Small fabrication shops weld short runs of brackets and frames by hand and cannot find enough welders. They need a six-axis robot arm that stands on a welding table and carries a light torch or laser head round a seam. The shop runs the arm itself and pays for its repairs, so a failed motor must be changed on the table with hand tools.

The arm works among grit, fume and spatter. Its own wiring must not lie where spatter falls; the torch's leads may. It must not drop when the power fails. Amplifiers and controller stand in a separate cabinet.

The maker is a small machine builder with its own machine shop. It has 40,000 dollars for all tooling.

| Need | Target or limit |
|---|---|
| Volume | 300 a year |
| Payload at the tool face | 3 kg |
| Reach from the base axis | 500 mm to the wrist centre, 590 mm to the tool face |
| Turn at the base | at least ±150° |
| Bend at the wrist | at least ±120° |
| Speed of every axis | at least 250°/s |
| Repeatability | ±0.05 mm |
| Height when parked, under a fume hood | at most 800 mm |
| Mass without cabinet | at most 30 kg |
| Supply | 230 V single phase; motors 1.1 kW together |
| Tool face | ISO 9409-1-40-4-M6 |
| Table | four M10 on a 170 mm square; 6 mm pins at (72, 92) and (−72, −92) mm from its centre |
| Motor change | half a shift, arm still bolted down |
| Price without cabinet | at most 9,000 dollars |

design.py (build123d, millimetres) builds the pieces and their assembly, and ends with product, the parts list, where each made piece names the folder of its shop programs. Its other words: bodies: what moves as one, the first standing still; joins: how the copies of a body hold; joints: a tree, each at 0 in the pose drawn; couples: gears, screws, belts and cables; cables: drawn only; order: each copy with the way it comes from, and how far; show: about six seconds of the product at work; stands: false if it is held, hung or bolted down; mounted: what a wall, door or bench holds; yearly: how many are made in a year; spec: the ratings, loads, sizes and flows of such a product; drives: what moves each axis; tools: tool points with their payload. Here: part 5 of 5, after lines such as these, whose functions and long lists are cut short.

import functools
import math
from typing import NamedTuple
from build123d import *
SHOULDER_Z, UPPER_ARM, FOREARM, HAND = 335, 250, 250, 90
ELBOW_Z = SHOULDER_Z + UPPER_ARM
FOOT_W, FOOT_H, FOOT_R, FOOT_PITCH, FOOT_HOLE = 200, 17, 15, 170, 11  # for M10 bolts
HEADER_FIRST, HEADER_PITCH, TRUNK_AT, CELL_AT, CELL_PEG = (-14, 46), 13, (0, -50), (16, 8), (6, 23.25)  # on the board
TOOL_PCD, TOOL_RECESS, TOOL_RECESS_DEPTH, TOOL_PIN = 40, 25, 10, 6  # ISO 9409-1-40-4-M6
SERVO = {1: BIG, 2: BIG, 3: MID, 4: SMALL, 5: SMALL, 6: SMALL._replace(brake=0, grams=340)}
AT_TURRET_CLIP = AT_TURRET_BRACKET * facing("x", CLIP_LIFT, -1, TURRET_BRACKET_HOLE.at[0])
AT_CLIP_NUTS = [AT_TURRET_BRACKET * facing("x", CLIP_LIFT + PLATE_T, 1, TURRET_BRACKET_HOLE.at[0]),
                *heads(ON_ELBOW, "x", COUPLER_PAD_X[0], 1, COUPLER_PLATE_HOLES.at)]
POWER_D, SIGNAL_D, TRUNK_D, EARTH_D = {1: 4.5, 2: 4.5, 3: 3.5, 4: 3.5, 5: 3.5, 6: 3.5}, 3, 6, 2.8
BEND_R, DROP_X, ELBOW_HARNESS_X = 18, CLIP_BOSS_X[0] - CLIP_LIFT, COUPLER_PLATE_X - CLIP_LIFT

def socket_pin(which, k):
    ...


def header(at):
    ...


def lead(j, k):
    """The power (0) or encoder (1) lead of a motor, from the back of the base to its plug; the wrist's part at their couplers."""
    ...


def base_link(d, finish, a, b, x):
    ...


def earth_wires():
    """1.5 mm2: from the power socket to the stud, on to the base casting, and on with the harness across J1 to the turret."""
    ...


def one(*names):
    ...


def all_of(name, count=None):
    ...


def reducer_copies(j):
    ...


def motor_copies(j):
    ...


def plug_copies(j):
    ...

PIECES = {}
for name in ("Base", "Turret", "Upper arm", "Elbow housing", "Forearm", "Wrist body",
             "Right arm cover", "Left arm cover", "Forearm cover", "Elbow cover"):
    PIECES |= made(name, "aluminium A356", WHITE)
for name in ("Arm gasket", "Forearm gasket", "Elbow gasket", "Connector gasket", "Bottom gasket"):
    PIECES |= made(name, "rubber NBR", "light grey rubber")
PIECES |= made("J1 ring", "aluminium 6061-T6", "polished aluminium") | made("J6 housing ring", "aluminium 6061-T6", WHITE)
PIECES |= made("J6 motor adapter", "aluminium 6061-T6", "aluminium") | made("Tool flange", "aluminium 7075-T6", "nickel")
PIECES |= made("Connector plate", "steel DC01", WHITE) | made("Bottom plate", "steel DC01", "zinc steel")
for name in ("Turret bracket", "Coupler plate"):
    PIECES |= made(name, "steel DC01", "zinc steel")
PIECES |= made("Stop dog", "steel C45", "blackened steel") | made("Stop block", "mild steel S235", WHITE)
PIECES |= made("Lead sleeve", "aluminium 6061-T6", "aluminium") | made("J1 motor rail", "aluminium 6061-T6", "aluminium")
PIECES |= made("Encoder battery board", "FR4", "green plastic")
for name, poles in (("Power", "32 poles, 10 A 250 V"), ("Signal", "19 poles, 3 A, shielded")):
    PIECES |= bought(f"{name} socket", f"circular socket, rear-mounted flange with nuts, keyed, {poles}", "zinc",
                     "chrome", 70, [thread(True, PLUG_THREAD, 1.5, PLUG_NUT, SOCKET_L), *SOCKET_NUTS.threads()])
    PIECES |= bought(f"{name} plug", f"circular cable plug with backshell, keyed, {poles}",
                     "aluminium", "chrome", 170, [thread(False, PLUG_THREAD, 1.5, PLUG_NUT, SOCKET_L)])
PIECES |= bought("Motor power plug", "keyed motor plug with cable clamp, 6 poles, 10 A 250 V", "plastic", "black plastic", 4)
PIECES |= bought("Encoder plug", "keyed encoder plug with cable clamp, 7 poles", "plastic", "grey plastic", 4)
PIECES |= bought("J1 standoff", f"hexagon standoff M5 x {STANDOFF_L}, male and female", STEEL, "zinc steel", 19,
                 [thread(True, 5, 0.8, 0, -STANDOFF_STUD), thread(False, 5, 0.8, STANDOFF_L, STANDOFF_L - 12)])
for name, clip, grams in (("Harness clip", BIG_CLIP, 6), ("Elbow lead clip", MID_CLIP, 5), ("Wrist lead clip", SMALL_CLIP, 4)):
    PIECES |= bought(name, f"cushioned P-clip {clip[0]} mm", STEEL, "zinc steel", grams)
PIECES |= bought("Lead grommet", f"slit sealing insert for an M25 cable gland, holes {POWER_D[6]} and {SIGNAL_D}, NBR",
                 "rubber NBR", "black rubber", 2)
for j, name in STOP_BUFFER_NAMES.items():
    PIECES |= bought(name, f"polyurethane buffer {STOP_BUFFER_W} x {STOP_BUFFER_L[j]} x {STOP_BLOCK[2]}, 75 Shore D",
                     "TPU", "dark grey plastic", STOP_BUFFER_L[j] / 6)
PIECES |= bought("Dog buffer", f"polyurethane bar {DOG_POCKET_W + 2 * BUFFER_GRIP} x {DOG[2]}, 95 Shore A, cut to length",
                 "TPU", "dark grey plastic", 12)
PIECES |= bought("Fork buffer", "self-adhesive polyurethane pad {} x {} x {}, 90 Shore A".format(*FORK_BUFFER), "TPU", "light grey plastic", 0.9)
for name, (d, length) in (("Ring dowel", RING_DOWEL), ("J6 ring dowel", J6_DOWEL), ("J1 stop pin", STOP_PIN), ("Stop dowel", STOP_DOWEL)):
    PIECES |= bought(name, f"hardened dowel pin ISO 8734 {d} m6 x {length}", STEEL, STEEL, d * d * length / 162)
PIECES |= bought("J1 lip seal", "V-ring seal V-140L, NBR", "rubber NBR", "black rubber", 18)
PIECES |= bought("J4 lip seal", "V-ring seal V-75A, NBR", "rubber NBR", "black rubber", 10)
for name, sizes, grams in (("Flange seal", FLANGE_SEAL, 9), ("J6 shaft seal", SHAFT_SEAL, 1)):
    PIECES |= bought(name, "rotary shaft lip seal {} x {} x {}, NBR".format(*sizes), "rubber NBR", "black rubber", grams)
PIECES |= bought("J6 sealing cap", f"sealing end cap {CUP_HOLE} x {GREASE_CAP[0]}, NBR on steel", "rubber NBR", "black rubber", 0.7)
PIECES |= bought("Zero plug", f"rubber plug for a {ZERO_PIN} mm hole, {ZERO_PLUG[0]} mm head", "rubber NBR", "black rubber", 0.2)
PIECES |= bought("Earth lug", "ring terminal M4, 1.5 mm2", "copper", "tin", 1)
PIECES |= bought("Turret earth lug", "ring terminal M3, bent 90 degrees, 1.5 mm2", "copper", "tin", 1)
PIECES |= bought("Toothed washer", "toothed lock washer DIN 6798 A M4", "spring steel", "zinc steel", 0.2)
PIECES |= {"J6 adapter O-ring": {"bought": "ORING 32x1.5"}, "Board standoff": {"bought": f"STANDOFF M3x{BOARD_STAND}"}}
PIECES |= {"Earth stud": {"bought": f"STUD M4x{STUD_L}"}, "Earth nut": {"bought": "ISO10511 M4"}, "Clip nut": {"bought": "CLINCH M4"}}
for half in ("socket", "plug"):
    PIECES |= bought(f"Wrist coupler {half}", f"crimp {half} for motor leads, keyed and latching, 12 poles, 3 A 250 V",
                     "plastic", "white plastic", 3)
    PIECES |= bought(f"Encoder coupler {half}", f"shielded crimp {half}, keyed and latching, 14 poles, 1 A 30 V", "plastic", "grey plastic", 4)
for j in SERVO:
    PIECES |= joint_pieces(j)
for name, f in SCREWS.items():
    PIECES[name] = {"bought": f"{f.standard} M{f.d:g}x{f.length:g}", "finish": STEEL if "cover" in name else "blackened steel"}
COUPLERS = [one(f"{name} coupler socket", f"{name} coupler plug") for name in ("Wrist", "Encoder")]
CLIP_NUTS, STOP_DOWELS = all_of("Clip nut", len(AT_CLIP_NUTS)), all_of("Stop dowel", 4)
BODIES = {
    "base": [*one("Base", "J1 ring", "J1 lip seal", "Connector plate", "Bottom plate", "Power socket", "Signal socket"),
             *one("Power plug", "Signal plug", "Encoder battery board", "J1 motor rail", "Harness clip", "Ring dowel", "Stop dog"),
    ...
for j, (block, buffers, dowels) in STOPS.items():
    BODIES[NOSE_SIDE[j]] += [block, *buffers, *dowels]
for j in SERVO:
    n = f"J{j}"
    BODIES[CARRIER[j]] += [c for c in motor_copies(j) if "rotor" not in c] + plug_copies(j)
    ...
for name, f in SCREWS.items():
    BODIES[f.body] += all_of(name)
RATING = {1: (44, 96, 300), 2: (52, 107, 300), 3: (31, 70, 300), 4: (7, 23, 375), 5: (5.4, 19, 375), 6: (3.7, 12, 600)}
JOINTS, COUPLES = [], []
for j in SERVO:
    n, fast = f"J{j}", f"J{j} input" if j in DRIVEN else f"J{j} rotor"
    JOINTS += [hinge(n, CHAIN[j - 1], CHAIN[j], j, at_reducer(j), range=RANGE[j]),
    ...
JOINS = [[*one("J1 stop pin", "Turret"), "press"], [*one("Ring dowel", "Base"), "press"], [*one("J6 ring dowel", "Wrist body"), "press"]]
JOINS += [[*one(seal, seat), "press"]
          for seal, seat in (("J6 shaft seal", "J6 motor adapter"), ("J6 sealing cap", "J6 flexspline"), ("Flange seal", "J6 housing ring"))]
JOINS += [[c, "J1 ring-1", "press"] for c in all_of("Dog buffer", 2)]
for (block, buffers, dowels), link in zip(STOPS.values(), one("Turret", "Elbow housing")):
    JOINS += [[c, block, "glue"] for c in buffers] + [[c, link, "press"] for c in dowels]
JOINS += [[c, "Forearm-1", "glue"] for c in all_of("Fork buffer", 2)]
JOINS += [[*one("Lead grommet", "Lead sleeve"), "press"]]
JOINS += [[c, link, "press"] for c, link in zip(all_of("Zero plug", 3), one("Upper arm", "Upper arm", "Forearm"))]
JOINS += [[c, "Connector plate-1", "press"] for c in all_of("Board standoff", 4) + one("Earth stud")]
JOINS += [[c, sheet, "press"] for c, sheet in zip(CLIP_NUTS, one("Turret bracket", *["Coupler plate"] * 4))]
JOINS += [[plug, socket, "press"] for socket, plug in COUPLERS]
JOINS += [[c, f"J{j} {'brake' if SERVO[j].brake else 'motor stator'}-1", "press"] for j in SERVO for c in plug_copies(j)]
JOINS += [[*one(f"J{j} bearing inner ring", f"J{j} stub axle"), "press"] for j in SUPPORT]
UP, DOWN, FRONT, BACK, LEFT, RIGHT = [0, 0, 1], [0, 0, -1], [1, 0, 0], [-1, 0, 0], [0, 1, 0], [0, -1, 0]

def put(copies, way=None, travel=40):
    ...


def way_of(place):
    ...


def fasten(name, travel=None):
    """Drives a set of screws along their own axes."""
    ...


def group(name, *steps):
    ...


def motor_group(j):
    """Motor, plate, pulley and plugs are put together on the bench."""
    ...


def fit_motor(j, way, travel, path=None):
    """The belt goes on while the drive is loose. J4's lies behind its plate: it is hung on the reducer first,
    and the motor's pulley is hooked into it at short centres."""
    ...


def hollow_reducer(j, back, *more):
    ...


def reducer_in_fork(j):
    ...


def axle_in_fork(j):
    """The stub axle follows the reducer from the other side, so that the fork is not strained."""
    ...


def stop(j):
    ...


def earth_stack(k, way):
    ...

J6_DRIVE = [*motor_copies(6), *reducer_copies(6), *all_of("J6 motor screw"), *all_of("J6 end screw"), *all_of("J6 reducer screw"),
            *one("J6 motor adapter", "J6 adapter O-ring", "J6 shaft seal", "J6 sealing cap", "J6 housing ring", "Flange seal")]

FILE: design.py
ORDER = [
    put(one("Base")), put(one("Ring dowel"), UP, 15), *earth_stack(2, DOWN), *fasten("Base earth screw"),
    group("turret bracket", put(one("Turret bracket")), put(CLIP_NUTS[:1], way_of(AT_CLIP_NUTS[0]), 10)),
    hollow_reducer(1, UP, put(one("Turret earth lug"), UP), *fasten("Turret earth screw"), put(["@turret bracket"], UP)),
    group("ring", put(one("J1 ring")), put(all_of("Dog buffer", 2), UP, 20), put(one("Stop dog"), UP, 20), put(one("J1 lip seal"), UP, 10)),
    group("turret", put(one("Turret")), put(one("J1 stop pin"), DOWN, 25), *stop(2),
          group("J1 gear", put(["@J1 reducer"]), put(["Harness clip-2"], way_of(AT_TURRET_CLIP), 15), *fasten("Turret clip screw")),
          put(["@J1 gear"], DOWN, 90), *fasten("J1 reducer screw"), put(["@ring"], DOWN, 70), *fasten("J1 nose screw"),
          put(one("J1 reducer pulley"), DOWN), *fasten("J1 pulley set screw"), put(all_of("J1 standoff", 4), DOWN, 15)),
    put(["@turret"], UP, 80), *fasten("J1 ring screw"),
    {"put": one("J1 motor rail"), "path": [[0, 0, -5], [-270, 0, 0]]}, *fasten("J1 rail screw"),
    # The J1 drive comes in through the rear window and is pushed 10 mm past its place, where the belt drops over its pulley.
    motor_group(1), *fit_motor(1, DOWN, 0, path=[[-78, 0, 0], [0, 0, -6], [-100, 0, 0]]),
    put(["Harness clip-1"], BACK, 15), *fasten("Base clip screw"),
    put(one("Upper arm"), UP, 150), *reducer_in_fork(2), *axle_in_fork(2),
    group("elbow", put(one("Elbow housing")), *stop(3), put(one("J4 lip seal"), FRONT, 10)),
    put(["@elbow"], UP, 150), *reducer_in_fork(3), *axle_in_fork(3),
    motor_group(2), *fit_motor(2, RIGHT, 150), motor_group(3), *fit_motor(3, RIGHT, 140),
    group("forearm", put(one("Forearm")), put(all_of("Fork buffer", 2), FRONT, 30),
          hollow_reducer(4, FRONT), put(["@J4 reducer"], BACK, 50), *fasten("J4 reducer screw"),
          put(one("J4 reducer pulley"), BACK, 25), *fasten("J4 pulley set screw")),
    put(["@forearm"], FRONT, 50), *fasten("J4 nose screw"), motor_group(4), *fit_motor(4, BACK, 0, path=[[0, 0, -5], [-130, 0, 0]]),
    group("wrist", put(one("Wrist body")), put(one("J6 ring dowel"), DOWN, 15)), put(["@wrist"], FRONT, 100), *reducer_in_fork(5),
    group("adapter", put(one("J6 motor adapter")), put(one("J6 shaft seal"), DOWN, 10)),
    group("J6 drive", put(motor_copies(6)), put(["@adapter"], DOWN), *fasten("J6 motor screw", 70), put(one("J6 adapter O-ring"), DOWN, 25),
          put(reducer_copies(6), DOWN), *fasten("J6 end screw"), put(one("J6 sealing cap"), DOWN, 10),
          put(one("J6 housing ring"), DOWN), *fasten("J6 reducer screw"), put(one("Flange seal"), DOWN, 15)),
    put(["@J6 drive"], DOWN, 100),
    {"put": plug_copies(6), "path": [[0, 0, -3.5], [0, 50, 0]], "aside": {c: [0, 0, -10] for c in J6_DRIVE}}, *fasten("J6 ring screw"),
    group("sleeve", put(one("Lead sleeve")), put(one("Lead grommet"), LEFT, 15)), put(["@sleeve"], LEFT, 50),
    *axle_in_fork(5), motor_group(5), *fit_motor(5, RIGHT, 120),
    put(one("Tool flange"), DOWN, 20), *fasten("Flange screw"),
    put(["Harness clip-3", "Elbow lead clip-1"], LEFT, 25), *fasten("Arm clip screw"),
    put(["Wrist lead clip-2"], LEFT, 25), *fasten("Forearm clip screw"),
    group("coupler plate", put(one("Coupler plate")), put(CLIP_NUTS[1:], FRONT, 10),
          put([socket for socket, _ in COUPLERS], BACK, 20), *fasten("Coupler screw"), put([plug for _, plug in COUPLERS], RIGHT, 8)),
    put(["@coupler plate"], BACK, 50), *fasten("Coupler plate screw"),
    put(["Elbow lead clip-2", "Wrist lead clip-1"], BACK, 25), *fasten("Elbow clip screw"),
    group("back", put(one("Connector plate")), put(all_of("Board standoff", 4) + one("Earth stud"), BACK, 15),
          put(one("Power socket", "Signal socket"), FRONT, 30), *fasten("Socket screw"),
          *earth_stack(1, FRONT), put(one("Earth nut"), FRONT, 15),
          put(one("Encoder battery board"), FRONT, 10), *fasten("Board screw")),
    put(one("Connector gasket"), BACK), put(["@back"], BACK), *fasten("Connector plate screw"),
    put(one("Bottom gasket"), DOWN, 15), put(one("Bottom plate"), DOWN, 15), *fasten("Bottom plate screw"),
    put(["Arm gasket-1"], RIGHT), put(one("Right arm cover"), RIGHT), *fasten("Arm cover screw right"),
    put(all_of("Zero plug", 2), LEFT, 10), put(["Arm gasket-2"], LEFT), put(one("Left arm cover"), LEFT), *fasten("Arm cover screw left"),
    put(["Forearm gasket-1"], RIGHT), put(["Forearm cover-1"], RIGHT), *fasten("Forearm cover screw right"),
    put(["Zero plug-3"], LEFT, 10), put(["Forearm gasket-2"], LEFT), put(["Forearm cover-2"], LEFT), *fasten("Forearm cover screw left"),
    put(one("Elbow gasket"), BACK), put(one("Elbow cover"), BACK), *fasten("Elbow cover screw"),
    put(one("Power plug", "Signal plug"), BACK, 25)]

product = {
    "name": "Six-axis industrial welding robot arm, 3 kg",
    "yearly": 300,
    "pieces": PIECES,
    "bodies": BODIES,
    "joins": JOINS,
    "joints": JOINTS,
    "couples": COUPLES,
    "drives": [{"joint": f"J{j}", "by": motor_copies(j)[:2], "rated": rated, "peak": peak, "speed": speed,
                "brake": bool(SERVO[j].brake)} for j, (rated, peak, speed) in RATING.items()],
    "tools": [{"on": "Tool flange-1", "at": [FOREARM, 0, ELBOW_Z - HAND], "payload_kg": 3}],
    # Amplifiers, fuses, the 24 V and 5 V supplies and the two-channel stop circuit stand in the cabinet, which is left out;
    # its stop button cuts the amplifiers and the brake rail.
    # 200 V three-phase, one amplifier a motor, through the power socket: J1 and J2 2.8 A (8.5 A peak) on 0.5 mm2,
    # J3 1.5 A (4.5 A) on 0.2 mm2, J4 to J6 0.6 A (2 A) on 0.14 mm2, all with ETFE insulation.
    # 24 V 1.5 A for the five spring brakes, one switched output each, on a pair in the same orange lead; J6 has no brake.
    # The brakes' returns are joined behind the power socket, which so uses 31 of its poles.
    # Earth: 1.5 mm2 wires bond connector plate, base and turret on bare metal. From the turret on, a 0.5 mm2 core in each orange lead
    # earths its motor and the link that carries it: 0.07 ohm at the wrist.
    # 5 V 0.6 A for the six encoders, through the signal socket, the trunk and the board, with one RS-485 pair in each green lead,
    # which also reports the motor's thermal protector. Orange and green leads never share a plug or a coupler.
    # Each green lead's screen has a pole of its own in the motor's plug, the coupler and the board's header, and so has the trunk's.
    # The board joins them, apart from its 0 V, to the earthed connector plate through two plated screw holes.
    # All leads that cross a joint are robot cable for 360 degrees of twist a metre.
    # 3.6 V, 0.2 mA from the lithium cell on the board keeps the encoders' turn counts while the cabinet is off.
    # Trunk and green leads end in JST PH plugs on the board, which are not drawn
    "cables": [*(part for j in SERVO for k in (0, 1) for part in lead(j, k)),
               base_link(TRUNK_D, "grey plastic", header(TRUNK_AT), socket_pin(1, 0), DROP_X - 17), *earth_wires()],
    "order": ORDER,
    "show": [{"move": {"J1": -55, "J2": 12, "J3": -25, "J4": 30, "J5": -40}, "seconds": 1},
             {"move": {"J1": -45, "J2": 48, "J3": 12, "J4": 25, "J5": -65, "J6": -90}, "seconds": 1},
             {"move": {"J1": 0, "J2": 38, "J3": 32, "J4": 0, "J5": -70, "J6": 45}, "seconds": 1.2, "steady": True},
             {"move": {"J1": 45, "J2": 48, "J3": 12, "J4": -25, "J5": -65, "J6": 180}, "seconds": 1.2, "steady": True},
             {"move": {"J1": 120, "J2": -15, "J3": -50, "J4": -90, "J5": -150, "J6": 300}, "seconds": 1.2},
             {"move": {"J1": 0, "J2": 0, "J3": 0, "J4": 0, "J5": 0, "J6": 0}, "seconds": 1.2}],
    "stands": False,
    "mounted": ["Base-1"],
    # The volts are the cabinet's supply, and the watts the six motors' together.
    "spec": {"grams": 27000, "volts": 230, "watts": 1100,
             "mates": [["Tool flange-1", f"PCD {TOOL_PCD}"], ["Base-1", f"holes {FOOT_PITCH}"]]},
}
